Hi Marta, we need a new AC servo motor: 400 W, 60 mm flange, with a holding brake, an oil seal and an absolute encoder. The buyer makes handling axes for one big carmaker, which reopens its prices every year, so they'll do the same with us. They want 50,000 a year. Our factory cost has to start at 90 euros or less.

Their machines and drives already exist. The face is the usual 60 mm square: pilot 50 h7, 3 mm high, four M5 screws on a 70 mm circle, tightened from behind. The shaft stands 30 mm out and is 14 h6 over its first 25 mm, with a 5 x 5 x 14 key and an M5 thread in its end. It takes 245 N sideways 5 mm from the tip and 74 N along, for 15,000 hours at 3000 rpm. We have 155 mm behind the face, sockets may reach 45 mm sideways from the axis, and it may weigh 2.1 kg. Torque is 1.27 N m continuous and 4.46 peak, at 3000 rpm rated and 6000 at most. The drive gives 200 V three-phase, 2.7 A continuous and 9.3 A peak. The brake gets 24 V, sometimes only 21.6. It must hold 1.27 N m without power, and the held shaft may rock 1 degree each way. The turn count must survive a power cut; there's a battery in their cabinet. It runs in 40 °C air with oil and water about, so IP65 except at the shaft opening. It sits on a 250 x 250 x 6 mm aluminium plate, painted dark in some machines and bare in others.

We're a motor works with our own winding and machining. I can pay for one set of tools, and the people on the line assemble; they don't fit or adjust parts by hand.

**Design reasoning**

Depths are measured backwards from the mounting face.

**1. What the numbers ask for**

- 1.27 N m at 3000 rpm is 1.27 × 314 = 400 W.
- The side load acts 25 mm in front of the face. The bearings' centres lie at 10.2 and 112 mm, so the front one carries 245 × 137 / 101.8 = 330 N and the rear one 85 N.
- The space is long and thin: 60 mm square, and 155 mm for motor, brake and encoder together.
- With no hand fitting, ground lengths and turned seats must set every critical gap.

**2. Enough copper in a 56 mm stator**

A one-piece stator needs a lane for the winding needle. A lane 2 mm wide and 6 mm deep takes 12 of the slot's 40 mm², and copper loss rises about 1.4 times. I use twelve separate teeth, each wound in the open and then closed to a ring. Each holds 58 turns of 0.475 mm wire, and the coil's section is about 65 % copper.

A coil has 0.53 ohm and a phase has four in series, so the loss at 2.7 A is 3 × 2.7² × 2.12 = 46 W cold. All coils are wound one way, and the connection board reverses two in each phase. That gives one winding program and one kind of tooth, which serves the price.

The rotor has ten poles. Twelve slots and ten poles cog 60 times a turn, every 6 degrees, so two rows of magnets staggered by 3 degrees cancel most of it. The rotor sheets' pin holes lie half the stagger off a pole; the second row uses the same sheet turned over, so one die serves both.

The magnets measure 33.8 mm across in a 35 mm bore, a gap of 0.6 mm. A 0.2 mm glass wrap leaves 0.4 mm free. At 6000 rpm a magnet pulls with 0.00285 kg × 0.015 m × 628² = 17 N; the glue carries that, and the wrap keeps a loose magnet out of the gap.

**3. Getting the heat out within 2.1 kg**

The housings are aluminium. In steel or iron, the frame and brake housing alone (about 80 cm³) would add 0.4 kg to 1.72 kg and leave nothing for a longer stack.

The frame is shrunk on the teeth with 0.09 mm of interference. Aluminium outgrows steel by about 0.07 mm on this diameter at 134 °C, the hottest case below, so 0.02 mm remains; the tolerances, still to be set, must leave some of it. Epoxy fills the slots and coil heads and carries heat to the frame.

The frame's section is constant, so it is sawn from an extrusion and needs no casting die. The other four metal housings have webs, bosses or spigots and are die-cast.

**4. The brake goes between the bearings**

Behind the rear bearing, the brake would shorten the bearing span by about 30 mm. The front load would rise to about 365 N, and the encoder disc would hang some 43 mm beyond the bearing's centre. Between the bearings, the disc hangs only 13 mm out.

Six springs press an armature on a friction disc. Each gives 6.3 N/mm × 4.0 mm = 25 N, 151 N together. With two faces at 17.75 mm radius and friction of 0.4, the brake holds 2 × 0.4 × 151 × 0.01775 = 2.1 N m. It still holds 1.27 N m at a friction of 0.24.

The air gap is 0.12 mm. Three spacers of 7.42 ± 0.01 mm, an armature of 3.8 ± 0.01 and a disc of 3.5 ± 0.02 keep it within 0.08 to 0.16 mm, so nobody adjusts it.

The disc slides on a 19 mm square hub with 0.1 mm of play. With the spacers' play, the held shaft rocks 0.65 degrees each way.

**5. Which bearing stays put**

The encoder disc runs 0.5 mm from its grating. If the front bearing located the shaft, the housing would outgrow the shaft by about 0.15 mm over 115 mm and 114 K. Located at the rear, the change is about 0.02 mm. So the rear bearing is clamped, and the front one floats on two nested wave washers of 120 N together. That exceeds the 74 N thrust, so an outward pull never unseats the rotor.

The rear bearing then carries up to 194 N along the shaft and 85 N across. A 6001, rated at 5.1 kN, lasts about 18,000 hours at 3000 rpm; a 6000, at 4.55 kN, would reach only about 14,000 and fail the brief. The front 6202 reaches over 30,000.

At the front bearing the shaft bends with 245 × 35.2 = 8,600 N mm. On 15 mm diameter that is 26 MPa. With peak torque and a threefold notch effect at the collar's corner it stays under 90, against some 250 for C45 in reversed bending.

**6. An encoder next to a hot brake**

A lamp shines through a fixed grating and the glass disc to the board. A small ring magnet on the same hub lets the board count turns on battery power. Two dowels in the brake housing centre base and board. The steel shield lies between the brake's field and the turn-count magnet. The board has no middle hole, so it helps keep the socket's leads off what turns.

**7. Wires that connect as the motor closes**

Power enters a 9 mm terminal ring through a long, narrow socket that reaches 38.6 mm from the axis. Inside, two latched plugs are pushed on while the ring is still open. The brake sits in a housing that closes later, so its plug finds a socket in the middle plate by itself.

A moulded guard round the shaft keeps the leads off the rotor. Phase and earth leads are 20 AWG, brake leads 24 and signal leads 28. Earth ends on a screw in the middle plate, and its pin makes contact first.

**8. Keeping water out of five joints**

Each housing joint is a spigot with a 1 mm O-ring in a 0.8 mm deep gland, a squeeze of about 20 %. At the cover, 0.25 mm of play can cut that to 7.5 % on one side, so this fit must be made closer. The tie screws and cover screws lie outside the rings and need no seals. Both sockets have gaskets, and the shaft has a 15 mm FKM lip facing the machine's oil.

**Making it, at 50,000 a year**

- Flange, terminal ring, middle plate, brake housing: A380, die-cast with draft, then turned and drilled. On the first three, the second side is turned from the first side's finished pilot or spigot; the brake housing's mouth and bearing seat are turned in one chucking. So the seats run true.
- Tooth and rotor sheets: 0.5 mm electrical steel, stamped and bonded.
- Shaft: C45, turned, with its seal track hardened and its seats ground.
- Magnet body and brake hub: sintered near to shape; only working faces, fits and screw holes are machined.
- Armature and fixed plate: blanked and ground.
- Insulators and encoder base in PPS-GF40, cover and lead guard in PBT: moulded.
- Bought: bearings, seals, magnets, sockets, plugs, glass parts, screws.

**Putting it together**

1. Stack, insulate and wind the teeth. Close the ring, solder the board, shrink on the frame, set the guard and pot.
2. Build the rotor, balance it and press on the front bearing.
3. Lay the washers in the flange, set in the rotor and lower the stator over it.
4. Add the terminal ring, push on both plugs, then fit the middle plate and four tie screws. Press on the brake hub.
5. Build the brake with its disc centred, check the gap and screw it into its housing.
6. Slide the housing on. The plug connects before the hub meets the disc, so 24 V frees the disc; turn the shaft until the square enters.
7. Fit rear bearing, circlip and retainer, then seal carrier and seal.
8. Fit the encoder's base, bond and screw on the disc's hub as it falls, then add the board, plug it in and close the cover. Add the key and the labels.
9. In the final test, free the brake, turn the shaft, measure the angle between the disc and the poles and store it on the encoder board.

For service, the cover comes off with four screws, and its leads have a loop long enough to reach the plug. A new encoder board doesn't know the angle to the poles, so step 9 must be done again before the motor runs in a machine.

**Check against the brief**

- Mounting face and shaft end: met, with a 50 h7 pilot 3 mm high and four 5.5 mm holes on 70 mm; the shaft stands 30 mm out, 14 h6 over 26 mm, with its 5 × 5 × 14 key and M5 thread.
- Length behind the face, 155 mm: met, 138.5.
- Sockets, 45 mm from the axis: met, 38.6 and 38.0.
- Mass, 2.1 kg: met, 1.72.
- Continuous torque: estimated at 1.39 N m at 2.7 A with the magnets at 90 °C, and 1.35 at the dark plate's 113 °C; to be tested. The longer stack must add margin.
- Peak torque: missed when hot. It is estimated at 4.5 N m against 4.46 with the magnets at 90 °C, almost no margin. At full load they get about as hot as the housing: 113 °C on a dark plate and, 21 K hotter like the winding, 134 °C on a bare one. At 0.11 % less flux per kelvin the peak there falls to 4.5 × 0.95 = 4.3 N m; to be tested. The stack must grow into the 16.5 mm left behind the face; its length and turns have to be worked out for peak torque, heat and 6000 rpm, within the 0.38 kg still free.
- 6000 rpm: not shown; to be tested. At 0.515 N m per ampere the magnets induce 0.515 × 628 / √3 = 187 V between lines, and about 201 V cold, against 200 V. The buyer must say whether the drives can weaken the field; without that it is missed cold.
- Heat on a dark plate: winding estimated at 136 °C, within class F; to be tested.
- Safe to touch: missed. On a dark plate the housing reaches about 113 °C and can burn a hand, so it needs a perforated guard, fixed to the plate and clear of the metal; its room must be settled with the buyer and its effect on cooling tested. The model that follows has neither this guard nor the longer stack, and it can't be released without them.
- Heat on a bare plate: missed. The winding would reach about 157 °C, above class F's 155, so current should drop to about 2.35 A, or at most 1.21 N m, to leave some margin. That is short of 1.27, so the longer stack must be sized to give full torque here within class F.
- Side load and thrust for 15,000 hours: met for bearing fatigue, 18,000 at the rear. Grease and seal life at this heat are to be tested.
- Holding torque: met, 2.1 N m at a friction of 0.4. The brake is for holding, not for stopping.
- Rock: met, 0.65 degrees.
- Release at 21.6 V: estimated pull on a hot, new brake is at least 258 N against 151. When wear has opened the gap to 0.24 mm it is 150 against 147, so that is the wear limit; to be tested. This takes the coil at 125 °C; on a bare plate, 21 K hotter, the worn pull is about 134 N, so a smaller limit has to be worked out there. A stronger coil would cost length and heat.
- Heat at the encoder: open. The board's header is rated for 105 °C, and the housing beside it reaches about 113 °C on a dark plate and 134 °C on a bare one. The plastic base and cover keep the board cooler than that, but by how much must be tested at full load on both plates before release. Above 105 °C, header and plug must change.
- Turn count through a power cut: to be tested.
- Existing drives: open. The buyer must confirm the encoder's protocol, the ten poles and both plugs.
- IP65: to be tested, once the cover's fit is closer.
- No fitting or adjusting by hand: met. Setting the encoder's disc to the magnets' poles would be such a job, so its hub is bonded as it falls. The encoder board has a memory for the angle between them, measured in the final test, and corrects its signal by it for the existing drives. The brake's gap is only checked.
- One set of tools: not shown. With 42 million tooth sheets a year, the die's output and life must be worked out.
- 90 euros: not costed. Quotes are needed, with the longer stack and savings for later years. The identical coils, the single rotor sheet, the extruded frame and the sintered brake parts serve it.

design.py (build123d, millimetres) builds the pieces and their assembly, and ends with product, the parts list, where each made piece names the folder of its shop programs. Its other words: bodies: what moves as one, the first standing still; joins: how the copies of a body hold; joints: a tree, each at 0 in the pose drawn; after: joints that move first; stops: copies that meet at the end of a range; springs: their two ends; cables: drawn only; order: each copy with the way it comes from, and how far; show: about six seconds of the product at work; stands: false if it is held, hung or bolted down; mounted: what a wall, door or bench holds; yearly: how many are made in a year; spec: the ratings, loads, sizes and flows of such a product; drives: what moves each axis; tools: tool points with their payload; tolerances: datums, sizes and fits that matter, by piece. Part 1 of 3:

FILE: design.py
"""AC servo motor, 400 W, 60 mm flange, with holding brake, oil seal and absolute encoder.

Every piece is built on the motor's axis: z runs back from the flange, x toward the encoder socket, y up.
"""
import functools
import math

from build123d import *


# ---- Outside; most names in _AT are depths behind the flange's face, a few are within their own piece
SIDE = 60
CORNER_R = 5
PLATE_T, PLATE_EDGE_R = 6, 1
SEAM = 0.4  # the chamfer that marks each joint of the housings
MOUNT_PCD, MOUNT_D = 70, 5.5  # 60 mm servo flange, for M5
PILOT_D, PILOT_BAND, PILOT_H = 50, 0.025, 3  # 50 h7
GROOVE, GROOVE_R, EDGE_R = 10, 5, 1.5  # corner grooves, for the mounting screws' key
FRAME_AT, RING_AT, MIDDLE_AT, HOUSING_AT, COVER_AT, BODY_L = 9.5, 60.5, 69.5, 75.5, 116, 138.5
FRAME_L, RING_L, MIDDLE_L = RING_AT - FRAME_AT, MIDDLE_AT - RING_AT, HOUSING_AT - MIDDLE_AT
HOUSING_L, COVER_L = COVER_AT - HOUSING_AT, BODY_L - COVER_AT
TIE_PCD, TIE_ANGLE, TIE_HOLE = 63, 31.5, 3.4  # the cover's screws lie at minus this angle
TIE_NOTCH, TIE_SEAT = 3, 2
DIMPLE_AT, DIMPLE_PITCH, DIMPLE_D, DIMPLE_DEPTH = 58.5, 16, 2, 1.2
LABEL_T = 0.1
LABEL_AT, LABEL_L, LABEL_W = 39, 41, 25
STRIP_L, STRIP_W = 34, 7
DRAFT, LONG_DRAFT, CORE_DRAFT = 1, 0.5, 3
LEAD_IN = 0.3
PRESS, BEARING_PRESS, HUB_PRESS, SLIP = 0.04, 0.01, 0.03, 0.04  # on a knurl; ground h5; ground h5 in H6; spigots
SHRINK_FIT = 0.09  # the frame on the stator; 0.04 is left at 100 C

# ---- Spigots and their O-rings
BORE, FRONT_BORE = 56, 55
SPIGOT_L, SPIGOT_WALL = 3, 1.9
CORD, GLAND_AT, GLAND_W, GLAND_DEPTH = 1, 0.8, 1.3, 0.8
MOUTH_L, COVER_PLAY = 3.2, 0.25

# ---- Flange, seal and front bearing
CARRIER_D, CARRIER_T = 48, 2.5
RECESS_D = CARRIER_D + 0.2
CARRIER_HUB_D, CARRIER_L, CARRIER_LIP_D = 28.5, 7.2, 23
SEAL_D, SEAL_W, SEAL_CASE_D, SEAL_CASE_T = 26, 4, 21, 0.5
SEAL_BACK_D = 19
FRONT_BEARING = (15, 35, 11, 21.4)  # 6202: bore, outside, width, inner ring
SHIM_AT, SHIM_T = 2.4, 0.2
WAVE_OD, WAVE_ID, WAVE_T, WAVE_H = 34.6, 29, 0.4, 1.7  # two, nested: 120 N against a thrust of 74 N
FRONT_BEARING_AT = SHIM_AT + SHIM_T + WAVE_T + WAVE_H
COLLAR_AT = FRONT_BEARING_AT + FRONT_BEARING[2]
FRONT_BOSS_D, FRONT_BOSS_END, FLANGE_FLOOR = 40.6, COLLAR_AT - 1, 3  # the boss ends short, to keep clear of the coils

# ---- Stator: 12 teeth
TEETH, SHEET, LAYERS = 12, 0.5, 70
STACK_AT, STACK_L = 20.5, SHEET * LAYERS
STACK_MID, STACK_END = STACK_AT + STACK_L / 2, STACK_AT + STACK_L
STATOR_BORE, TOOTH_W, TIP_W, TIP_T, YOKE_X, ROOT_R = 35, 5, 6.4, 0.6, 24.6, 0.4
RIB_PCD, RIB_R = 53.5, 0.55
PEG_X, PEG_HOLE, PEG_L = 26, 1.5, 2
LINER_T, LINER_R, CUFF = 0.125, 0.2, 1.5  # a cuff stands out at each end of the stack
FLAP_GAP, FLAP_PLAY, OUTER_FLAP_X, INNER_FLAP_X = 0.04, 0.02, 18.9, 21.2  # the flaps overlap along the slot's middle
COIL_X0, COIL_X1 = 18.5, YOKE_X - LINER_T
LINER_X = COIL_X0 - LINER_T
COIL_STEPS = [(COIL_X0, 1.95), (20.2, 2.4), (21.6, 2.9), (23, 3.35)]  # from where, and how high: four to seven layers of wire that is 0.541 at most over its enamel
SADDLE_H, SADDLE_R = 1.6, 0.6
GUIDE_T, GUIDE_H, INNER_GUIDE_H, GUIDE_W, FOOT_X, FOOT_T = 0.8, 5.2, 4.1, 8.4, 27, 0.9
WIRE_D, TAIL_X, TAIL_PITCH, TAIL_OUT = 0.5, 23.3, 4, 0.5
LINK_AT, LINK_T, LINK_OD, LINK_ID = STACK_END + GUIDE_H, 1.2, 50.6, STATOR_BORE
RESIN_D, RESIN_AT, RESIN_LEAD = 51.7, LINK_AT + LINK_T + TAIL_OUT + 0.5, 1
TAIL_HOLE, PHASE_HOLE, PHASE_R, PHASE_ANGLES = 0.8, 1.3, 23.4, (105, 345, 225)  # W, V, U
GUARD_ID, GUARD_OD, GUARD_L, GUARD_FLANGE_D, GUARD_SPIGOT_L = 18, 20.6, 10.5, 38, 1
POWER_LEAD_D, BRAKE_LEAD_D, SIGNAL_LEAD_D = 1.3, 1.1, 0.7  # 20, 24 and 28 AWG in ETFE

# ---- Rotor: 10 poles in two staggered rows
POLES, STAGGER = 10, 3
CORE_D, CORE_BORE, CORE_RIB_W, CORE_RIB_H = 27.6, 17, 0.6, 0.4
DOWEL_D, DOWEL_HOLE, CORE_PIN_PCD = 2, 2.05, 22  # ISO 2338
MAGNET_T, MAGNET_EDGE, MAGNET_ANGLE = 3.1, 1.2, 33
WRAP_T = 0.2
BALANCE_D, BALANCE_T = 34, 4
CORE_SEAT_AT = STACK_AT - BALANCE_T

# ---- Shaft
SHAFT_D, SHAFT_BAND, SHAFT_OUT, TIP_CHAMFER = 14, 0.011, 30, 0.5  # 14 h6
KEY_W, KEY_L, KEYWAY_DEPTH, KEY_ANGLE = 5, 14, 3, 15  # DIN 6885 B
KEYWAY_W = KEY_W - 0.03  # P9
END_THREAD, END_THREAD_L, END_DRILL_L = 5, 8, 11  # M5
TRACK_OUT, TRACK_LEAD = PILOT_H + 1, 0.2  # a hub stops on this step, clear of the seal carrier
COLLAR_D, WAIST_D, REAR_D = 20, 16.5, 14.6
STUB_D, STUB_AT, STUB_L, STUB_THREAD_L, STUB_DRILL_L = 7, 118.5, 4, 7, 9
CLIP_GROOVE_D, CLIP_GROOVE_W, CLIP_T = 11.5, 1.1, 1  # DIN 471

# ---- Terminal ring and power socket
POWER_AT, POWER_SEAT_X = 64.7, 29.6
POWER_WINDOW, POWER_SCREW_PITCH, POWER_THREAD_L, POWER_DRILL_L = (3.4, 20), 25, 4.4, 5.2
POWER_BASE, POWER_SHROUD, POWER_COLLAR = (8.2, 39, 2.2), (7, 20.4, 9), 6.1
POWER_POST_PITCH, POWER_POST_D, POWER_POST_H = 34, 4.6, 6  # the cable's plug is screwed to these posts
PHASE_WAYS, EARTH_WAY, BRAKE_WAYS = (8, 4.8, 1.6), -1.6, (-5.4, -8)  # earth stands between the mains and the brake's 24 V
POWER_PIN_D, POWER_PIN_H, EARTH_AHEAD, POWER_TAIL, CELL_W = 1, 6.5, 1.5, 3.5, 2.4
INNER_PLUG, LATCH_WAYS, LATCH, BARB = (3.2, 7.5), (6.4, -3.5), (0.6, 1, 7), 0.3

# ---- Middle plate and brake
WEB_AT, WEB_T, WEB_HOLE, BOSS_W, BOSS_END = 0.5, 3, 21, 6, MIDDLE_L - 0.3
BRAKE_PCD, SPACER_ANGLE, THROUGH_ANGLE, CLOSE_HOLE = 44, 30, 90, 3.2
EARTH_ANGLE, TAG_ANGLE, TAG_T, TAG_D, TAG_L, TAG_BARREL_D = 60, -55, 0.6, 5.5, 8, 2.2
LOCK_D, LOCK_HOLE, LOCK_T = 6.2, 3.6, 0.8  # DIN 127 B, M3
LEAD_ANGLE, BRAKE_PLUG, BRAKE_PLUG_AT, BRAKE_PLUG_IN, BRAKE_PLUG_PLAY = 314, (4.4, 3.2), 69.7, 6, 0.1
BRAKE_SOCKET, BRAKE_SOCKET_AT, BRAKE_SOCKET_L, BRAKE_SOCKET_PLAY = (6, 4.8), 67.5, 7.7, 0.1
BRAKE_PITCH, BRAKE_PIN_D, BRAKE_PIN_AT, BRAKE_PIN_L = 2, 0.6, 68, 5.5
POLE_AT, YOKE_D, YOKE_L, YOKE_BORE = 85, 53.5, 21, 16
POCKET_ID, POCKET_OD, POCKET_DEPTH = 27, 38.8, 17
YOKE_SPIGOT_ID, YOKE_SPIGOT_L, YOKE_THREAD_L = 23, 2, 8.5
SPRINGS, SPRING_PCD, SPRING_HOLE, SPRING_DEPTH = 6, 46, 4.5, 11
SPRING_D, SPRING_WIRE, SPRING_COILS, SPRING_FREE = 4.2, 0.7, 9, 15.1
BRAKE_GAP, ARMATURE_T, LINING_T, FIXED_T = 0.12, 3.8, 3.5, 1.9
GROUND_BAND, LINING_BAND = 0.01, 0.02  # plus or minus, on the three lengths that set the gap
FIXED_D, ARMATURE_HOLE, FIXED_HOLE, LINING_D = 51.2, 16, 27, 38
LINING_ID, LINING_RELIEF = 33, 0.3
PASS_W, PASS_D, PASS_SLOT = 10.5, 38.6, 4.2
SPACER_D, SPACER_L, SPACER_PLAY = 5, BRAKE_GAP + ARMATURE_T + LINING_T, 0.2
ARMATURE_AT = POLE_AT - BRAKE_GAP - ARMATURE_T
LINING_AT = ARMATURE_AT - LINING_T
FIXED_AT = LINING_AT - FIXED_T
HUB_AT, HUB_L, HUB_AF, HUB_R, HUB_BORE, HUB_PLAY = 74.7, 6, 19, 2, 15, 0.1  # with the spacers' play, the held shaft rocks 0.65 degrees each way
HUB_LEAD, HUB_LAND = 0.5, 0.15
BOBBIN_L, BOBBIN_T, BOBBIN_PLAY = 16.5, 0.9, 0.3

# ---- Brake housing and rear bearing
WALL_AT, WALL_T = POLE_AT + YOKE_L - HOUSING_AT, 4
CAVITY_D, CAVITY_END_D = 55.2, 54.1
RIB_CORE_D, RIB_CORE_L = 3.6, 11
REAR_BEARING = (12, 28, 8, 17.1)  # 6001
REAR_BEARING_AT = COVER_AT - REAR_BEARING[2]
REAR_BOSS_D, REAR_RIB_W, REAR_RIBS = 33.6, 6, 6
RETAINER_D, RETAINER_HOLE, RETAINER_T, RETAINER_PCD, RETAINER_ANGLE = 41, 23, 1.2, 35, 60
NIP = 0.2  # the outer ring stands proud of its seat, so that the retainer clamps it
BASE_PCD, DOWEL_ANGLE, DOWEL_L, DOWEL_IN, DOWEL_DRILL = 46.6, 60, 16, 5, (1.8, 6)
SMALL_THREAD_L, SMALL_DRILL_L, COVER_THREAD_L, COVER_DRILL_L = 6.2, 7.2, 9.2, 10.2

# ---- Encoder
SHIELD_AT, SHIELD_D, SHIELD_HOLE, SHIELD_T = COVER_AT + SPIGOT_L, 53, 14, 0.8
BASE_AT, BASE_HOLE, BASE_T = SHIELD_AT + SHIELD_T, 20, 1.8
POST_PCD, POST_ANGLE, POST_D, POST_H, POST_HOLE = 41, 90, 5, 7.8, 1.7
TRACK_R, LAMP_ANGLE, TOWER_W, TOWER_H = 14.5, 270, 7.2, 4
LAMP_D, LAMP_H, LAMP_AT, LAMP_LEAD_R, LAMP_LEAD_PITCH = 4, 3, 0.9, 20.5, 2
GRATING_W, GRATING_T, GRATING_PLAY, GRATING_IN = 5, 0.5, 0.1, 0.4
DISC_AT, DISC_D, DISC_T = 124.8, 34, 1
DISC_HUB_D, DISC_FLANGE_D, DISC_FLANGE_T = 12, 18, 1.5
COUNT_MAGNET, CENTRE_SEAT = (8, 12, 1), (6, 1.7)
BOARD_AT, BOARD_D, BOARD_T, BOARD_SCREW_HOLE, DOWEL_SLOT = BASE_AT + POST_H, 52, 1.2, 2.6, 2.7
HEADER_XY, HEADER, WAYS, HEADER_PITCH = (-16.5, -1), (9, 5.35, 3.2), 7, 1

# ---- Cover and encoder socket
COVER_WALL, COVER_EDGE_R, COVER_HOLE = 2, 1.2, 3.3
STEP_DEPTH, STEP_X, STEP_Y, STEP_R, STEP_EDGE_R = 5.7, 22.5, 11, 4.5, 0.5
SOCKET_AT, SOCKET_Y = 130, 8.6
PAD_W, PAD_L, PAD_X, PAD_R, PAD_BLEND = 15.6, 19.6, 31.7, 3, 1
SOCKET_W, SOCKET_L, SOCKET_T, SOCKET_H = 13.2, 17.2, 1.5, 6.3
SOCKET_SCREW = (4.8, 6.7)
SOCKET_POST, SHROUD_WALL = (3.6, 4.4), 0.8
INSERT_D, INSERT_L = 3, 3.5
SOCKET_WINDOW, SOCKET_PITCH, SOCKET_ROWS = (5, 11), 1.5, 1.6
SOCKET_PILOT, SOCKET_PILOT_L = 1.6, 5.2
PAD_CORES = [(-1.9, 7.7, 8.4, 1.5, 6.5), (-5, 2.6, 2.2, 6.4, 3.5)]  # u, v, width, height, depth
GASKET_W, GASKET_T, GASKET_GROOVE, GASKET_GROOVE_W, GASKET_R = 0.7, 1.3, 1, 1.1, 1.2

TAP_DRILL = {2: 1.6, 2.5: 2.05, 3: 2.5, 5: 4.2}
CLEAR = {2: 2.3, 2.5: 2.8, 3: 3.4}
LOW = (Align.CENTER, Align.CENTER, Align.MIN)


# ---------------------------------------------------------------- Shared features
def polar(r, angle):
    return r * math.cos(math.radians(angle)), r * math.sin(math.radians(angle))


def circle_of(pcd, count, start=0):
    return [polar(pcd / 2, start + k * 360 / count) for k in range(count)]


def slope(length, angle):
    return length * math.tan(math.radians(angle))


def outline(points, plane=Plane.XY):
    """A closed outline through (u, v) or (u, v, corner radius)."""
    with BuildSketch(plane) as sketch:
        with BuildLine():
            Polyline(*[p[:2] for p in points], close=True)
        make_face()
        for u, v, radius in [p for p in points if len(p) > 2]:
            fillet(sketch.vertices().sort_by_distance((u, v, 0))[0], radius)
    return sketch.sketch


def half_section(points):
    """The half section (r, z) of a round feature."""
    return outline(points, Plane.XZ)


def ring_section(bore, outside, length, edge=LEAD_IN):
    """A ring's half section, all four edges chamfered."""
    a, b = bore / 2, outside / 2
    return half_section([(a + edge, 0), (b - edge, 0), (b, edge), (b, length - edge), (b - edge, length), (a + edge, length), (a, length - edge), (a, edge)])


def drafted(sketch, z0, z1, draft):
    """The sketch drawn from z0 to z1, narrowing on its way."""
    with BuildPart() as prism:
        extrude(sketch, amount=abs(z1 - z0), taper=draft)
        if z1 < z0:
            mirror(about=Plane.XY, mode=Mode.REPLACE)
    return prism.part.moved(Location((0, 0, z0)))


def blind_hole(d, depth, thread=None, thread_depth=0):
    """A drilled hole from z = 0 toward -z, with its point; its thread at the major diameter."""
    mouth = [(thread / 2, 0), (thread / 2, -thread_depth), (d / 2, -thread_depth)] if thread else [(d / 2, 0)]
    with BuildPart() as hole:
        revolve(half_section([(0, 0), *mouth, (d / 2, -depth), (0, -depth - slope(d / 2, 20))]), Axis.Z)
    return hole.part


def tapped_hole(thread, thread_depth, depth):
    return blind_hole(TAP_DRILL[thread], depth, thread, thread_depth)


def body_outline():
    """The section of all housings: a square with a groove in each corner."""
    with BuildSketch() as sketch:
        Rectangle(SIDE, SIDE)
        with GridLocations(SIDE, SIDE, 2, 2):
            RectangleRounded(2 * GROOVE, 2 * GROOVE, GROOVE_R, mode=Mode.SUBTRACT)
        fillet([v for v in sketch.vertices() if max(abs(v.X), abs(v.Y)) > SIDE / 2 - 0.01], EDGE_R)
    return sketch.sketch


def cast_body(length, draft, over=0):
    """A cast housing's outside, with the seam's chamfer on its rear edge; `over` is the stock on both faces."""
    with BuildPart() as body:
        add(drafted(body_outline(), -over, length + over, draft))
        chamfer(body.edges().group_by(Axis.Z)[-1], SEAM + over)
    return body.part


def flange_plate(over=0):
    with BuildPart() as plate:
        add(drafted(rounded(SIDE, SIDE, CORNER_R), -over, PLATE_T, DRAFT))
        fillet(plate.edges().group_by(Axis.Z)[-1], PLATE_EDGE_R)
    return plate.part


def corner_cuts(x, y, radius, side):
    """Four cuts in a pinwheel, each from (x, side * y) out through a flat and into the groove beside it."""
    size = 2 * GROOVE
    with BuildSketch() as sketch:
        with PolarLocations(0, 4):
            with Locations((x + size / 2, side * (y + size / 2))):
                RectangleRounded(size, size, radius)
    return sketch.sketch


def spigot(bore, root, way, play=SLIP):
    """A spigot's outside from root to tip, with its O-ring groove and lead-in."""
    r, floor = (bore - play) / 2, bore / 2 - GLAND_DEPTH
    steps = [(r, 0), (r, GLAND_AT), (floor, GLAND_AT), (floor, GLAND_AT + GLAND_W), (r, GLAND_AT + GLAND_W), (r, SPIGOT_L - LEAD_IN), (r - LEAD_IN, SPIGOT_L)]
    return [(a, root + way * b) for a, b in steps]


def spigot_section(bore, root, way, play=SLIP):
    return half_section([(0, root), *spigot(bore, root, way, play), (0, root + way * SPIGOT_L)])


def mouth(bore, face, way, depth):
    """A bore's side from its chamfered mouth inward."""
    return [(bore / 2 + LEAD_IN, face), (bore / 2, face + way * LEAD_IN), (bore / 2, face + way * depth)]


def side_plane(x, y, z):
    """A flat's plane: u along the motor, v up, normal outward."""
    return Plane((x, y, z), x_dir=(0, 0, -math.copysign(1, x)), z_dir=(math.copysign(1, x), 0, 0))


TIES = circle_of(TIE_PCD, 4, TIE_ANGLE)
COVER_SCREWS = circle_of(TIE_PCD, 4, -TIE_ANGLE)
MOUNTS = circle_of(MOUNT_PCD, 4, 45)
SPACERS = circle_of(BRAKE_PCD, 3, SPACER_ANGLE)
THROUGHS = circle_of(BRAKE_PCD, 3, THROUGH_ANGLE)
SPRING_SPOTS = circle_of(SPRING_PCD, SPRINGS)
RETAINER_SCREWS = circle_of(RETAINER_PCD, 3, RETAINER_ANGLE)
BASE_SCREWS = circle_of(BASE_PCD, 3)
POSTS = circle_of(POST_PCD, 3, POST_ANGLE)
DOWELS = [polar(BASE_PCD / 2, s * DOWEL_ANGLE) for s in (1, -1)]
LEAD_SPOT, EARTH_SPOT = polar(BRAKE_PCD / 2, LEAD_ANGLE), polar(BRAKE_PCD / 2, EARTH_ANGLE)
SPIGOT_IR = BORE / 2 - SPIGOT_WALL


# ---------------------------------------------------------------- Housings
def flange_pocket(over=0):
    """The cored ring between the bearing's boss and the spigot."""
    rim, tip, top = FRONT_BORE / 2 - SPIGOT_WALL, FRAME_AT + SPIGOT_L, FRONT_BOSS_END + over
    boss = lambda z: FRONT_BOSS_D / 2 + slope(FRONT_BOSS_END - z, CORE_DRAFT)
    wall = lambda z: rim - slope(tip - z, CORE_DRAFT)
    return half_section([(boss(FLANGE_FLOOR), FLANGE_FLOOR, 1), (wall(FLANGE_FLOOR), FLANGE_FLOOR, 1), (wall(top), top), (boss(top), top)])


def make_flange():
    recess = CARRIER_T - PILOT_H
    with BuildPart() as flange:
        add(flange_plate())
        add(cast_body(FRAME_AT, DRAFT))
        revolve(half_section([(0, 0), (PILOT_D / 2, 0), (PILOT_D / 2, LEAD_IN - PILOT_H), (PILOT_D / 2 - LEAD_IN, -PILOT_H), (0, -PILOT_H)]), Axis.Z)
        revolve(spigot_section(FRONT_BORE, FRAME_AT, 1), Axis.Z)
        Cylinder(FRONT_BOSS_D / 2 + 1, FRONT_BOSS_END, align=LOW)
        revolve(flange_pocket(), Axis.Z, mode=Mode.SUBTRACT)
        # recess and seat of the seal carrier, then the floating bearing's seat, H7
        revolve(half_section([(0, -PILOT_H), (RECESS_D / 2, -PILOT_H), (RECESS_D / 2, recess), *mouth(CARRIER_HUB_D, recess, 1, SHIM_AT - recess),
                              *mouth(FRONT_BEARING[1], FRONT_BOSS_END, -1, FRONT_BOSS_END - SHIM_AT)[::-1], (0, FRONT_BOSS_END)]), Axis.Z, mode=Mode.SUBTRACT)
        with Locations(Plane.XY.reverse()):
            with Locations(*MOUNTS):
                CounterSinkHole(MOUNT_D / 2, MOUNT_D / 2 + LEAD_IN, FRAME_AT, 90)
        with Locations(*TIES):
            Cylinder(3 / 2, FRAME_AT, align=LOW, mode=Mode.SUBTRACT)  # M3, for the tie screws
    return flange.part


def make_seal_carrier():
    hub, seat = (CARRIER_HUB_D - SLIP) / 2, CARRIER_T + SEAL_W
    with BuildPart() as carrier:
        revolve(half_section([(CARRIER_D / 2, 0), (CARRIER_D / 2, CARRIER_T), (hub, CARRIER_T), (hub, CARRIER_L - LEAD_IN), (hub - LEAD_IN, CARRIER_L),
                              (CARRIER_LIP_D / 2, CARRIER_L), (CARRIER_LIP_D / 2, seat), *mouth(SEAL_D, 0, 1, seat)[::-1]]), Axis.Z)
    return carrier.part


def make_frame():
    shoulder = STACK_AT - FRAME_AT
    with BuildPart() as frame:
        extrude(body_outline(), amount=FRAME_L)
        revolve(half_section([(0, 0), *mouth(FRONT_BORE, 0, 1, shoulder), *mouth(BORE, FRAME_L, -1, FRAME_L - shoulder)[::-1], (0, FRAME_L)]), Axis.Z, mode=Mode.SUBTRACT)
        with Locations(*TIES):
            Cylinder(TIE_HOLE / 2, FRAME_L, align=LOW, mode=Mode.SUBTRACT)
        with Locations(*[side_plane(SIDE / 2, s * DIMPLE_PITCH / 2, DIMPLE_AT - FRAME_AT) for s in (1, -1)]):
            add(blind_hole(DIMPLE_D, DIMPLE_DEPTH), mode=Mode.SUBTRACT)
    return frame.part


def spigot_core(tip, floor, over=0):
    """The cored inside of a spigot, from beyond its tip down to the floor."""
    way = math.copysign(1, tip - floor)
    return [(SPIGOT_IR + slope(over, CORE_DRAFT), tip + way * over), (SPIGOT_IR - slope(abs(tip - floor), CORE_DRAFT), floor)]


def wall_boss(r, width, angles):
    """Bosses at radius r, each tied to the wall behind it."""
    with BuildSketch() as sketch:
        for angle in angles:
            with PolarLocations(0, 1, angle):
                SlotCenterPoint(((r + SPIGOT_IR) / 2, 0), (r, 0), width)
        Circle(SPIGOT_IR + SPIGOT_WALL / 2, mode=Mode.INTERSECT)
    return sketch.sketch


def make_terminal_ring():
    floor, across = RING_L - MOUTH_L, POWER_AT - RING_AT
    with BuildPart() as ring:
        add(cast_body(RING_L, DRAFT))
        revolve(spigot_section(BORE, 0, -1), Axis.Z)
        revolve(half_section([(0, -SPIGOT_L), (SPIGOT_IR, -SPIGOT_L), (SPIGOT_IR, floor), *mouth(BORE, RING_L, -1, MOUTH_L)[::-1], (0, RING_L)]), Axis.Z, mode=Mode.SUBTRACT)
        with Locations(*TIES):
            Cylinder(TIE_HOLE / 2, RING_L, align=LOW, mode=Mode.SUBTRACT)
        seat = side_plane(-POWER_SEAT_X, 0, across)
        with BuildSketch(seat):
            Rectangle(2 * RING_L, SIDE)
        extrude(amount=1, mode=Mode.SUBTRACT)
        with BuildSketch(seat):
            SlotOverall(POWER_WINDOW[1], POWER_WINDOW[0], rotation=90)
        extrude(amount=-PLATE_T, mode=Mode.SUBTRACT)
        with Locations(seat):
            with GridLocations(0, POWER_SCREW_PITCH, 1, 2):
                add(tapped_hole(2, POWER_THREAD_L, POWER_DRILL_L), mode=Mode.SUBTRACT)
    return ring.part


def tie_notches(over=0):
    x, y = TIES[0]
    grown = TIE_NOTCH + slope(MIDDLE_L + over - TIE_SEAT, DRAFT)
    return drafted(corner_cuts(x - grown, y - grown, grown, 1), MIDDLE_L + over, TIE_SEAT, DRAFT)


def web_recess(tip, floor, over=0):
    top, foot = spigot_core(tip, floor, over)
    return half_section([(0, top[1]), top, (*foot, 0.8), (0, floor)])


def web_bosses():
    return drafted(wall_boss(BRAKE_PCD / 2, BOSS_W, [EARTH_ANGLE, *[THROUGH_ANGLE + 120 * k for k in range(3)]]), WEB_AT + WEB_T, BOSS_END, CORE_DRAFT)


def make_middle_plate():
    with BuildPart() as plate:
        add(cast_body(MIDDLE_L, DRAFT))
        add(tie_notches(), mode=Mode.SUBTRACT)
        revolve(spigot_section(BORE, 0, -1), Axis.Z)
        revolve(spigot_section(BORE, MIDDLE_L, 1), Axis.Z)
        revolve(web_recess(-SPIGOT_L, WEB_AT), Axis.Z, mode=Mode.SUBTRACT)
        revolve(web_recess(MIDDLE_L + SPIGOT_L, WEB_AT + WEB_T), Axis.Z, mode=Mode.SUBTRACT)
        add(web_bosses())
        for spots, d in (([(0, 0)], WEB_HOLE), (TIES, TIE_HOLE), ([*THROUGHS, EARTH_SPOT], 3)):
            with Locations(*spots):
                Cylinder(d / 2, MIDDLE_L, align=LOW, mode=Mode.SUBTRACT)
        with BuildSketch():  # the brake socket's hole
            with PolarLocations(BRAKE_PCD / 2, 1, LEAD_ANGLE):
                RectangleRounded(*[side + BRAKE_SOCKET_PLAY for side in BRAKE_SOCKET], 1)
        extrude(amount=MIDDLE_L, mode=Mode.SUBTRACT)
    return plate.part


def rear_pockets(over=0):
    """Six cored pockets between the ribs of the rear wall; the brake's screws sit in them."""
    top, wider = HOUSING_L + SPIGOT_L + over, slope(over, CORE_DRAFT)
    with BuildSketch() as sketch:
        Circle(SPIGOT_IR + wider)
        Circle(REAR_BOSS_D / 2 - wider, mode=Mode.SUBTRACT)
        with PolarLocations(BORE / 2, REAR_RIBS):
            Rectangle(BORE, REAR_RIB_W - 2 * wider, mode=Mode.SUBTRACT)
        fillet(sketch.vertices(), 2 + wider)
    with BuildPart() as pockets:
        add(drafted(sketch.sketch, top, WALL_AT + WALL_T, CORE_DRAFT))
        fillet(pockets.edges().group_by(Axis.Z)[0], 0.8)
    return pockets.part


def rib_cores(over=0):
    """Blind cores in the four ribs that take no screw."""
    return drafted(disc(RIB_CORE_D + 2 * slope(over, CORE_DRAFT), TIES), HOUSING_L + over, HOUSING_L - RIB_CORE_L, CORE_DRAFT)


def make_brake_housing():
    top, seat, floor = HOUSING_L + SPIGOT_L, RETAINER_D / 2 + 0.1, HOUSING_L - NIP
    with BuildPart() as housing:
        add(cast_body(HOUSING_L, LONG_DRAFT))
        revolve(spigot_section(BORE, HOUSING_L, 1, COVER_PLAY), Axis.Z)
        # mouth, the brake's room, the located bearing's seat, H7, and the retainer's recess
        revolve(half_section([(0, 0), *mouth(BORE, 0, 1, MOUTH_L), (CAVITY_D / 2, MOUTH_L), (CAVITY_END_D / 2, WALL_AT - 1), (CAVITY_END_D / 2, WALL_AT),
                              *mouth(REAR_BEARING[1], WALL_AT, 1, 1)[:2], *mouth(REAR_BEARING[1], floor, -1, 1)[1::-1], (seat, floor), (seat, top), (0, top)]), Axis.Z, mode=Mode.SUBTRACT)
        add(rear_pockets(), mode=Mode.SUBTRACT)
        add(rib_cores(), mode=Mode.SUBTRACT)
        with Locations(*[(x, y, WALL_AT) for x, y in SPACERS + THROUGHS]):
            Cylinder(CLEAR[3] / 2, WALL_T, align=LOW, mode=Mode.SUBTRACT)
        with Locations(*[(x, y, floor) for x, y in RETAINER_SCREWS], *[(x, y, top) for x, y in BASE_SCREWS]):
            add(tapped_hole(2.5, SMALL_THREAD_L, SMALL_DRILL_L), mode=Mode.SUBTRACT)
        with Locations(*[(x, y, HOUSING_L) for x, y in COVER_SCREWS]):
            add(tapped_hole(3, COVER_THREAD_L, COVER_DRILL_L), mode=Mode.SUBTRACT)
        with Locations(*[(x, y, top) for x, y in DOWELS]):  # reamed H7; the dowels centre the encoder
            add(blind_hole(*DOWEL_DRILL, DOWEL_D, DOWEL_IN), mode=Mode.SUBTRACT)
    return housing.part


PAD = side_plane(PAD_X, SOCKET_Y, SOCKET_AT - COVER_AT)
SOCKET_SCREWS = [SOCKET_SCREW, (-SOCKET_SCREW[0], -SOCKET_SCREW[1])]


def disc(d, spots=((0, 0),)):
    with BuildSketch() as sketch:
        with Locations(*spots):
            Circle(d / 2)
    return sketch.sketch


def rounded(w, h, r):
    with BuildSketch() as sketch:
        RectangleRounded(w, h, r)
    return sketch.sketch


def cover_room():
    """The cover's inside: a round room, stepped round the screws' recesses, and the cores of its ribs."""
    roof, step = COVER_L - COVER_WALL, COVER_L - STEP_DEPTH - COVER_WALL
    with BuildPart() as room:
        add(drafted(disc(BORE), 0, roof, LONG_DRAFT))
        fillet(room.edges().group_by(Axis.Z)[-1], 0.8)
        add(drafted(corner_cuts(STEP_X - COVER_WALL, STEP_Y - COVER_WALL, STEP_R + COVER_WALL, -1), roof, step, DRAFT), mode=Mode.SUBTRACT)
        with Locations((BORE / 2, SOCKET_Y - SOCKET_SCREW[1])):  # boss behind the socket's lower screw
            add(drafted(rounded(5, 4.2, 1.5), roof, roof - 3.5, DRAFT), mode=Mode.SUBTRACT)
        revolve(half_section([(0, 0), (BORE / 2 + 0.1 + LEAD_IN, 0), (BORE / 2 - 0.1, LEAD_IN + 0.2), (0, LEAD_IN + 0.2)]), Axis.Z)
        add(drafted(disc(COVER_HOLE, TIES[1:]), 0, roof, LONG_DRAFT))
        add(drafted(disc(COVER_HOLE, TIES[:1]), 0, 7, LONG_DRAFT))
        add(drafted(disc(COVER_HOLE + 0.2, COVER_SCREWS), 0, COVER_L - STEP_DEPTH, LONG_DRAFT))
    return room.part


def cover_ports():
    """The window, the two pilot holes and the cores of the pad, all under the encoder socket."""
    with BuildPart() as ports:
        with Locations(PAD):
            add(drafted(rounded(*SOCKET_WINDOW, 1), 0, -9, DRAFT))
            add(drafted(disc(SOCKET_PILOT, SOCKET_SCREWS), 0, -SOCKET_PILOT_L, LONG_DRAFT))
        for u, v, w, h, depth in PAD_CORES:
            with Locations(PAD.location * Pos(u, v)):
                add(drafted(rounded(w, h, 0.6), 0, -depth, DRAFT))
    return ports.part


def cover_skin():
    with BuildPart() as skin:
        add(drafted(body_outline(), 0, COVER_L, LONG_DRAFT))
        chamfer(skin.edges().group_by(Axis.Z)[0], SEAM)
        fillet(skin.edges().group_by(Axis.Z)[-1], COVER_EDGE_R)
        add(drafted(corner_cuts(STEP_X, STEP_Y, STEP_R, -1), COVER_L, COVER_L - STEP_DEPTH, DRAFT), mode=Mode.SUBTRACT)
        fillet(skin.edges(Select.NEW), STEP_EDGE_R)
        with Locations(PAD):
            add(drafted(rounded(PAD_W, PAD_L, PAD_R), -3, 0, 2))
        fillet(skin.edges(Select.NEW), PAD_BLEND)
        fillet(skin.edges().group_by(Axis.X)[-1], 0.4)
    return skin.part


def make_encoder_cover():
    with BuildPart() as cover:
        add(cover_skin())
        add(cover_room(), mode=Mode.SUBTRACT)
        add(cover_ports(), mode=Mode.SUBTRACT)
    return cover.part


def make_rating_label():
    with BuildPart() as label:
        extrude(rounded(LABEL_L, LABEL_W, 0.5), amount=LABEL_T)
    return label.part


def make_serial_label():
    with BuildPart() as label:
        extrude(rounded(STRIP_W, STRIP_L, 0.5), amount=LABEL_T)
    return label.part


# ---------------------------------------------------------------- Stator
HALF_PITCH = 180 / TEETH


def tooth_outline():
    outer, inner = (BORE + SHRINK_FIT) / 2, STATOR_BORE / 2
    tip, yoke = math.sqrt(inner**2 - (TIP_W / 2) ** 2), slope(YOKE_X, HALF_PITCH)
    flank = [(YOKE_X, yoke), (YOKE_X, TOOTH_W / 2), (COIL_X0, TOOTH_W / 2), (tip + TIP_T, TIP_W / 2), (tip, TIP_W / 2)]
    with BuildSketch() as sketch:
        with BuildLine():
            ThreePointArc(polar(outer, -HALF_PITCH), (outer, 0), polar(outer, HALF_PITCH))
            for s in (1, -1):
                Polyline(polar(outer, s * HALF_PITCH), *[(x, s * y) for x, y in flank])
            ThreePointArc((tip, TIP_W / 2), (inner, 0), (tip, -TIP_W / 2))
        make_face()
        fillet([v for v in sketch.vertices() if abs(v.X - YOKE_X) + abs(abs(v.Y) - TOOTH_W / 2) < 0.01], ROOT_R)
    return sketch.sketch


def make_tooth_lamination():
    with BuildPart() as lamination:
        with BuildSketch():
            add(tooth_outline())
            with Locations(polar(RIB_PCD / 2, HALF_PITCH)):
                Circle(RIB_R)  # the rib lies in the next tooth's groove
            with Locations(polar(RIB_PCD / 2, -HALF_PITCH)):
                Circle(RIB_R, mode=Mode.SUBTRACT)
            with Locations((PEG_X, 0)):
                Circle(PEG_HOLE / 2, mode=Mode.SUBTRACT)
        extrude(amount=SHEET)
    return lamination.part


@functools.cache
def make_tooth_insulator(draft=LONG_DRAFT):
    """The liners' cuffs overlap its saddle and both its guides."""
    with BuildPart() as insulator:
        with BuildSketch(Plane.YZ.offset(LINER_X - GUIDE_T / 2)) as saddle:
            Rectangle(TOOTH_W, SADDLE_H, align=(Align.CENTER, Align.MIN))
            fillet(saddle.vertices().group_by(Axis.Y)[-1], SADDLE_R)
        extrude(amount=YOKE_X - LINER_X + GUIDE_T)
        guide = outline([(0, -GUIDE_W / 2), (GUIDE_T, -GUIDE_W / 2), (GUIDE_T, GUIDE_W / 2), (0, GUIDE_W / 2)])
        for x, height in ((LINER_X - GUIDE_T, INNER_GUIDE_H), (YOKE_X, GUIDE_H)):  # the coil's guides
            with Locations((x, 0)):
                add(drafted(guide, 0, height, draft))
        foot = YOKE_X + GUIDE_T / 2
        extrude(outline([(foot, 0.5 - GUIDE_W / 2), (FOOT_X, -2), (FOOT_X, 2), (foot, GUIDE_W / 2 - 0.5)]), amount=FOOT_T)
        with Locations((PEG_X, 0, -PEG_L)):
            Cylinder((PEG_HOLE - 0.1) / 2, PEG_L, align=LOW)
        chamfer(insulator.edges().group_by(Axis.Z)[0], 0.2)
    return insulator.part


def liner_line(inset):
    """The liner's section, `inset` in from its outside: inner flap, tip's leg, flank, yoke's leg, outer flap."""
    beside = lambda x, gap: (x, slope(x, HALF_PITCH) - (gap + inset) / math.cos(math.radians(HALF_PITCH)))
    under, flank, fold, shift = FLAP_GAP + LINER_T + FLAP_PLAY, TOOTH_W / 2 + inset, LINER_R + LINER_T - inset, inset * math.sin(math.radians(HALF_PITCH))
    return [beside(INNER_FLAP_X + shift, under), (*beside(LINER_X + inset, under), fold), (LINER_X + inset, flank, fold),
            (YOKE_X - inset, flank, ROOT_R - inset), (*beside(YOKE_X - inset, FLAP_GAP), fold), beside(OUTER_FLAP_X + shift, FLAP_GAP)]


@functools.cache
def make_slot_liner():
    """It closes round the coil's side: a solid wall to tip, tooth and yoke, and two between neighbouring coils."""
    with BuildPart() as liner:
        extrude(outline(liner_line(0) + liner_line(LINER_T)[::-1]), amount=STACK_L / 2 + CUFF, both=True)
    return liner.part


TURNED_OVER = Rot(180, 0, 0)
INSULATOR_SEATS = [Pos(0, 0, -STACK_L / 2) * TURNED_OVER, Pos(0, 0, STACK_L / 2)]


@functools.cache
def make_coil():
    """58 turns of 0.475 mm wire, 0.53 ohm, in layers of 11, 10, 11, 10, 8, 5 and 3; both ends stand up through the connection board.

    All twelve are wound one way, and the board reverses two in each phase.
    Four in series give 1.39 N m at 2.7 A and 4.5 N m at 9.3 A, with the magnets at 90 C.
    """
    width, window = TOOTH_W + 2 * LINER_T, STACK_L + 2 * SADDLE_H
    with BuildPart() as coil:
        for x, build in COIL_STEPS:
            with BuildSketch(Plane.YZ.offset(x)):
                RectangleRounded(width + 2 * build, window + 2 * build, SADDLE_R + build)
                RectangleRounded(width, window, SADDLE_R, mode=Mode.SUBTRACT)
            extrude(amount=COIL_X1 - x)
        with Locations(Location(), TURNED_OVER):
            add(make_slot_liner(), mode=Mode.SUBTRACT)
        with Locations(*[(TAIL_X, s * TAIL_PITCH / 2, window / 2 + 1) for s in (1, -1)]):
            Cylinder(WIRE_D / 2, GUIDE_H - SADDLE_H - 1 + LINK_T + TAIL_OUT, align=LOW)
    return coil.part


def make_potting():
    """Cast under vacuum round the coils' heads, behind the teeth's tips and over the connection board, so that no live metal lies open."""
    half, inner, step, top = STACK_L / 2, STATOR_BORE / 2, RING_AT - SPIGOT_L - STACK_MID - 0.2, RESIN_AT - STACK_MID
    front, board = -half - GUIDE_H, LINK_AT - STACK_MID
    with BuildPart() as resin:
        revolve(half_section([(inner, -half), (FRONT_BORE / 2, -half), (FRONT_BORE / 2, front), (inner + RESIN_LEAD, front), (inner, front + RESIN_LEAD)]), Axis.Z)
        revolve(half_section([(inner, half), (BORE / 2, half), (BORE / 2, step), (RESIN_D / 2, step), (RESIN_D / 2, top), (GUARD_FLANGE_D / 2, top),
                              (GUARD_FLANGE_D / 2, board), (inner, board)]), Axis.Z)
        with BuildSketch():  # the slots' mouths
            Circle(COIL_X1)
            Circle(inner, mode=Mode.SUBTRACT)
            with PolarLocations(0, TEETH):
                add(tooth_outline(), mode=Mode.SUBTRACT)
        extrude(amount=half, both=True)
        with BuildSketch():
            RegularPolygon(YOKE_X, TEETH, major_radius=False, rotation=HALF_PITCH)
            RegularPolygon(LINER_X, TEETH, major_radius=False, rotation=HALF_PITCH, mode=Mode.SUBTRACT)
        extrude(amount=half + SADDLE_H, both=True, mode=Mode.SUBTRACT)
        with Locations((0, 0, board)):
            Cylinder(LINK_OD / 2, LINK_T, align=LOW, mode=Mode.SUBTRACT)
            with Locations(*[(x, y, LINK_T) for x, y in PHASE_SPOTS]):
                Cylinder(POWER_LEAD_D / 2 + 0.1, RESIN_AT - LINK_AT, align=LOW, mode=Mode.SUBTRACT)
        with PolarLocations(0, TEETH):
            add(make_coil(), mode=Mode.SUBTRACT)
            for seat in INSULATOR_SEATS:
                add(seat * make_tooth_insulator(0), mode=Mode.SUBTRACT)
    return resin.part


TAIL_SPOTS = [[(Rot(0, 0, k * 360 / TEETH) * Pos(TAIL_X, s * TAIL_PITCH / 2)).position for s in (-1, 1)] for k in range(TEETH)]
PHASE_SPOTS = [polar(PHASE_R, a) for a in PHASE_ANGLES]


def make_connection_board():
    with BuildPart() as board:
        with BuildSketch():
            Circle(LINK_OD / 2)
            Circle(LINK_ID / 2, mode=Mode.SUBTRACT)
            with Locations(*[spot for pair in TAIL_SPOTS for spot in pair]):
                Circle(TAIL_HOLE / 2, mode=Mode.SUBTRACT)
            with Locations(*PHASE_SPOTS):
                Circle(PHASE_HOLE / 2, mode=Mode.SUBTRACT)
        extrude(amount=LINK_T)
    return board.part


def make_lead_guard():
    """A tube round the shaft, from the connection board into the middle plate: it shuts the leads' room off from the rotor."""
    r, flange, spigot_r = GUARD_ID / 2, RESIN_AT - LINK_AT - LINK_T, (LINK_ID - 0.1) / 2
    taper, tip = slope(GUARD_L, LONG_DRAFT), GUARD_OD / 2 - slope(GUARD_L - flange, LONG_DRAFT)
    with BuildPart() as guard:
        revolve(half_section([(r + taper, 0, 0.5), (spigot_r - 1, 0), (spigot_r - 1, -GUARD_SPIGOT_L), (spigot_r - LEAD_IN, -GUARD_SPIGOT_L), (spigot_r, LEAD_IN - GUARD_SPIGOT_L), (spigot_r, 0),
                              (GUARD_FLANGE_D / 2, 0), (GUARD_FLANGE_D / 2, flange), (GUARD_OD / 2, flange, 0.5), (tip, GUARD_L - 0.5), (tip - 0.4, GUARD_L), (r, GUARD_L)]), Axis.Z)
    return guard.part


# ---------------------------------------------------------------- Rotor
SHAFT_END = STUB_AT + STUB_L
KEYWAY_L = KEY_L + TIP_CHAMFER
# Each step of the shaft: diameter, from, to
SHAFT_STEPS = [(SHAFT_D, -SHAFT_OUT, -TRACK_OUT), (FRONT_BEARING[0] + BEARING_PRESS, -TRACK_OUT, COLLAR_AT), (COLLAR_D, COLLAR_AT, CORE_SEAT_AT),
               (CORE_BORE + PRESS, CORE_SEAT_AT, STACK_END + BALANCE_T + 0.5), (WAIST_D, STACK_END + BALANCE_T + 0.5, HUB_AT), (HUB_BORE + HUB_PRESS, HUB_AT, HUB_AT + HUB_L + 0.5),
               (REAR_D, HUB_AT + HUB_L + 0.5, REAR_BEARING_AT), (REAR_BEARING[0] + BEARING_PRESS, REAR_BEARING_AT, STUB_AT), (STUB_D - 0.02, STUB_AT, SHAFT_END)]


def shaft_step(k):
    """(r, z) along one step; each seat has a lead-in on the side that its part comes from."""
    d, z0, z1 = SHAFT_STEPS[k]
    r = d / 2
    if z0 < 0:
        lead = TRACK_LEAD if k else TIP_CHAMFER
        return [(r - lead, z0), (r, z0 + lead), (r, z1)]
    if d in (COLLAR_D, WAIST_D, REAR_D):
        return [(r, z0), (r, z1)]
    return [(r, z0), (r, z1 - 0.5), (SHAFT_STEPS[k + 1][0] / 2 if z1 < POLE_AT else r - 0.2, z1)]


def shaft_profile(steps):
    return list(dict.fromkeys(p for k in steps for p in shaft_step(k)))


def make_shaft():
    with BuildPart() as shaft:
        revolve(half_section([(0, -SHAFT_OUT), *shaft_profile(range(len(SHAFT_STEPS))), (0, SHAFT_END)]), Axis.Z)
        with BuildSketch(Plane.XY.offset(COVER_AT)):  # the circlip's groove
            Circle(REAR_D / 2)
            Circle(CLIP_GROOVE_D / 2, mode=Mode.SUBTRACT)
        extrude(amount=CLIP_GROOVE_W, mode=Mode.SUBTRACT)
        with BuildSketch(side_plane(SHAFT_D / 2 - KEYWAY_DEPTH, 0, -SHAFT_OUT)):  # keyway, open at the tip
            SlotCenterToCenter(2 * KEYWAY_L, KEYWAY_W)
        extrude(amount=KEY_W, mode=Mode.SUBTRACT)
        for plane, thread, thread_l, drill_l in ((Plane.XY.offset(-SHAFT_OUT).reverse(), END_THREAD, END_THREAD_L, END_DRILL_L), (Plane.XY.offset(SHAFT_END), 3, STUB_THREAD_L, STUB_DRILL_L)):
            with Locations(plane):
                add(tapped_hole(thread, thread_l, drill_l), mode=Mode.SUBTRACT)
                CounterSinkHole(1, thread / 2 + LEAD_IN, 3, 60)  # centre
    return shaft.part


CORE_PINS = circle_of(CORE_PIN_PCD, 2, STAGGER / 2)


def make_rotor_lamination():
    """Two pins clock the sheets. Their holes lie half the stagger off a pole, so the second row's sheets are just turned over."""
    with BuildPart() as lamination:
        with BuildSketch():
            Circle(CORE_D / 2)
            with PolarLocations(CORE_D / 2, POLES, 180 / POLES):
                Rectangle(2 * CORE_RIB_H, CORE_RIB_W)  # ribs place the magnets
            Circle(CORE_BORE / 2, mode=Mode.SUBTRACT)
            with Locations(*CORE_PINS):
                Circle(DOWEL_HOLE / 2, mode=Mode.SUBTRACT)
        extrude(amount=SHEET)
    return lamination.part


SHEET_SEATS = [Pos(0, 0, k * SHEET) if k < LAYERS / 2 else Pos(0, 0, (k + 1) * SHEET) * Rot(0, 0, STAGGER) * TURNED_OVER for k in range(LAYERS)]
MAGNET_ANGLES = [(row, k * 360 / POLES + row * STAGGER) for row in (0, 1) for k in range(POLES)]
MAGNET_SEATS = [Pos(0, 0, row * STACK_L / 2) * Rot(0, 0, angle) for row, angle in MAGNET_ANGLES]


def make_magnet():
    r, half = CORE_D / 2, MAGNET_ANGLE / 2
    with BuildPart() as magnet:
        with BuildSketch():
            with BuildLine():
                ThreePointArc(polar(r, -half), (r, 0), polar(r, half))
                ThreePointArc(polar(r + MAGNET_EDGE, -half), (r + MAGNET_T, 0), polar(r + MAGNET_EDGE, half))
                for s in (1, -1):
                    Line(polar(r, s * half), polar(r + MAGNET_EDGE, s * half))
            make_face()
        extrude(amount=STACK_L / 2)
    return magnet.part


def tube(bore, outside, length):
    with BuildPart() as part:
        with BuildSketch():
            Circle(outside / 2)
            Circle(bore / 2, mode=Mode.SUBTRACT)
        extrude(amount=length)
    return part.part


def chamfered_ring(bore, outside, length, edge=LEAD_IN):
    with BuildPart() as ring:
        revolve(ring_section(bore, outside, length, edge), Axis.Z)
    return ring.part


def make_magnet_wrap():
    """Resin-soaked glass tape, which beds on the magnets' crowns and is cured there."""
    with BuildPart() as wrap:
        add(tube(CORE_D + 2 * (MAGNET_T - 2 * WRAP_T), CORE_D + 2 * (MAGNET_T + WRAP_T), STACK_L))
        with Locations(*MAGNET_SEATS):
            add(make_magnet(), mode=Mode.SUBTRACT)
    return wrap.part


def make_balance_plate():
    return chamfered_ring(CORE_BORE, BALANCE_D, BALANCE_T)


# ---------------------------------------------------------------- Brake
def hub_body():
    """The square, with a lead-in for the disc all round its rear end."""
    with BuildPart() as square:
        extrude(rounded(HUB_AF, HUB_AF, HUB_R), amount=HUB_L - HUB_LEAD)
        add(drafted(rounded(HUB_AF - 2 * HUB_LAND, HUB_AF - 2 * HUB_LAND, HUB_R - HUB_LAND), HUB_L - HUB_LEAD, HUB_L, 45))
    return square.part


def make_brake_hub():
    with BuildPart() as hub:
        add(hub_body())
        revolve(half_section([(0, 0), *mouth(HUB_BORE, 0, 1, HUB_L), (0, HUB_L)]), Axis.Z, mode=Mode.SUBTRACT)
    return hub.part


def make_friction_disc(stock=0):
    """Only its rim bears; both faces are turned, as its thickness sets the brake's gap. The hub's square is broached, and has a lead-in."""
    r, web, square = LINING_ID / 2, LINING_T - LINING_RELIEF, HUB_AF + HUB_PLAY
    with BuildPart() as lining:
        revolve(half_section([(0, LINING_RELIEF), (r - LINING_RELIEF, LINING_RELIEF), (r + stock, -stock), (LINING_D / 2, -stock), (LINING_D / 2, LINING_RELIEF),
                              (LINING_D / 2 - slope(web + stock, DRAFT), LINING_T + stock), (r + stock, LINING_T + stock), (r - LINING_RELIEF, web), (0, web)]), Axis.Z)
        extrude(rounded(square - 2 * stock, square - 2 * stock, HUB_R - stock), amount=LINING_T, mode=Mode.SUBTRACT)
        add(drafted(rounded(square + 2 * LEAD_IN, square + 2 * LEAD_IN, HUB_R + LEAD_IN), LINING_RELIEF, LINING_RELIEF + LEAD_IN + stock, 45), mode=Mode.SUBTRACT)
    return lining.part

def brake_plate_outline(outside, slots):
    """A gap lets the brake's plug and one housing screw pass; `slots` are (width, angle)."""
    with BuildSketch() as gap:
        with PolarLocations(outside / 2, 1, (LEAD_ANGLE + THROUGH_ANGLE + 240) / 2):
            Rectangle(outside / 2, PASS_W)
        Circle(PASS_D / 2, mode=Mode.SUBTRACT)
        fillet(gap.vertices(), 1)
    with BuildSketch() as sketch:
        Circle(outside / 2)
        add(gap.sketch, mode=Mode.SUBTRACT)
        for width, angle in [(PASS_SLOT, THROUGH_ANGLE), (PASS_SLOT, THROUGH_ANGLE + 120), *slots]:
            with PolarLocations(BRAKE_PCD / 2 + PASS_W / 2, 1, angle):
                SlotCenterToCenter(PASS_W, width, mode=Mode.SUBTRACT)
        fillet([v for v in sketch.vertices() if abs(math.hypot(v.X, v.Y) - outside / 2) < 0.01 and abs(v.Y) > 0.01], 1.5)
    return sketch.sketch


def make_armature():
    """It covers the whole outer pole, and slides on the spacers by three slots."""
    with BuildPart() as armature:
        extrude(brake_plate_outline(YOKE_D, [(SPACER_D + SPACER_PLAY, SPACER_ANGLE + 120 * k) for k in range(3)]), amount=ARMATURE_T)
        Hole(ARMATURE_HOLE / 2)
    return armature.part


def make_fixed_plate():
    with BuildPart() as plate:
        extrude(brake_plate_outline(FIXED_D, []), amount=FIXED_T)
        Hole(FIXED_HOLE / 2)
        with Locations(*SPACERS):
            Hole(CLOSE_HOLE / 2)
    return plate.part


def make_brake_spacer():
    return tube(CLOSE_HOLE, SPACER_D, SPACER_L)


def coil_pocket():
    """The coil's pocket with the notch for its plug and leads."""
    length, width = [side + BRAKE_PLUG_PLAY for side in BRAKE_PLUG]
    with BuildSketch() as sketch:
        Circle(POCKET_OD / 2)
        with PolarLocations((BRAKE_PCD - length) / 2, 1, LEAD_ANGLE):
            RectangleRounded(2 * length, width, 0.5)
        Circle(POCKET_ID / 2, mode=Mode.SUBTRACT)
    return sketch.sketch


def make_magnet_body():
    r, end = (REAR_BEARING[1] - SLIP) / 2, YOKE_L + YOKE_SPIGOT_L
    with BuildPart() as body:
        # the spigot centres the brake in the bearing's seat, and is the shoulder of the bearing's outer ring
        revolve(half_section([(YOKE_BORE / 2, 0), (YOKE_D / 2, 0), (YOKE_D / 2, YOKE_L - LEAD_IN), (YOKE_D / 2 - LEAD_IN, YOKE_L), (r, YOKE_L), (r, end - LEAD_IN), (r - LEAD_IN, end),
                              (YOKE_SPIGOT_ID / 2, end), (YOKE_SPIGOT_ID / 2, YOKE_L), (YOKE_BORE / 2, YOKE_L)]), Axis.Z)
        extrude(coil_pocket(), amount=POCKET_DEPTH, mode=Mode.SUBTRACT)
        for spots, d, depth in ((SPRING_SPOTS, SPRING_HOLE, SPRING_DEPTH), (THROUGHS, CLEAR[3], YOKE_L), (SPACERS, TAP_DRILL[3], YOKE_L), (SPACERS, 3, YOKE_THREAD_L)):
            with Locations(*spots):
                Cylinder(d / 2, depth, align=LOW, mode=Mode.SUBTRACT)
        with Locations(*[(x, y, YOKE_L - YOKE_THREAD_L) for x, y in SPACERS]):
            Cylinder(3 / 2, YOKE_THREAD_L, align=LOW, mode=Mode.SUBTRACT)
    return body.part


BOBBIN_IR, BOBBIN_OR = (POCKET_ID + BOBBIN_PLAY) / 2, (POCKET_OD - BOBBIN_PLAY) / 2
BOBBIN_BARREL = BOBBIN_IR + BOBBIN_T + 0.1


def winding_room(r):
    """The half section between the bobbin's cheeks, out to radius r; the cheeks thin toward their rims."""
    root = BOBBIN_T + slope(BOBBIN_OR - BOBBIN_BARREL, 2)
    rim = root - slope(r - BOBBIN_BARREL, 2)
    return half_section([(BOBBIN_BARREL, root), (r, rim), (r, BOBBIN_L - rim), (BOBBIN_BARREL, BOBBIN_L - root)])


def make_bobbin():
    with BuildPart() as bobbin:
        revolve(half_section([(BOBBIN_IR, 0), (BOBBIN_OR, 0), (BOBBIN_OR, BOBBIN_L), (BOBBIN_IR + slope(BOBBIN_L, LONG_DRAFT), BOBBIN_L)]), Axis.Z)
        revolve(winding_room(BOBBIN_OR + 1), Axis.Z, mode=Mode.SUBTRACT)
    return bobbin.part


def make_brake_coil():
    """1150 turns of 0.2 mm wire, 56 % copper: 67 ohm, 8.6 W at 24 V.

    At 125 C and 21.6 V it pulls 327 N across the new gap, and still lifts the springs when wear has doubled the gap.
    """
    with BuildPart() as coil:
        revolve(winding_room(BOBBIN_OR - 0.2), Axis.Z)
    return coil.part


def make_brake_spring():
    """Six springs of 25 N: with two faces at 17.8 mm radius the brake holds 2.1 N m at the lining's friction of 0.4, and its rated 1.27 N m down to 0.24."""
    return tube(SPRING_D - 2 * SPRING_WIRE, SPRING_D, SPRING_DEPTH + BRAKE_GAP)


BRAKE_PINS = [(s * BRAKE_PITCH / 2, 0) for s in (-1, 1)]
BRAKE_ENTRY = BRAKE_PIN_AT + BRAKE_LEAD_D / 2


def make_brake_plug():
    """It stands in the magnet body's notch and finds its socket as the brake goes on; z = 0 is its tip."""
    collar, (length, width) = POLE_AT - BRAKE_PLUG_AT, BRAKE_PLUG
    with BuildPart() as plug:
        extrude(rounded(length, width, 0.7), amount=collar + BRAKE_PLUG_IN)
        chamfer(plug.edges().group_by(Axis.Z)[0], 0.4)
        with Locations((length / 2, 0, collar - 1.5)):
            Box(2, width - 1.4, 1.5, align=LOW)  # its lug lies on the pole, and keys it
        with Locations(*[(x, y, collar + BRAKE_PLUG_IN) for x, y in BRAKE_PINS]):
            CounterBoreHole(BRAKE_PIN_D / 2, BRAKE_LEAD_D / 2 + 0.1, POLE_AT + BRAKE_PLUG_IN - BRAKE_PIN_AT - BRAKE_PIN_L)
    return plug.part
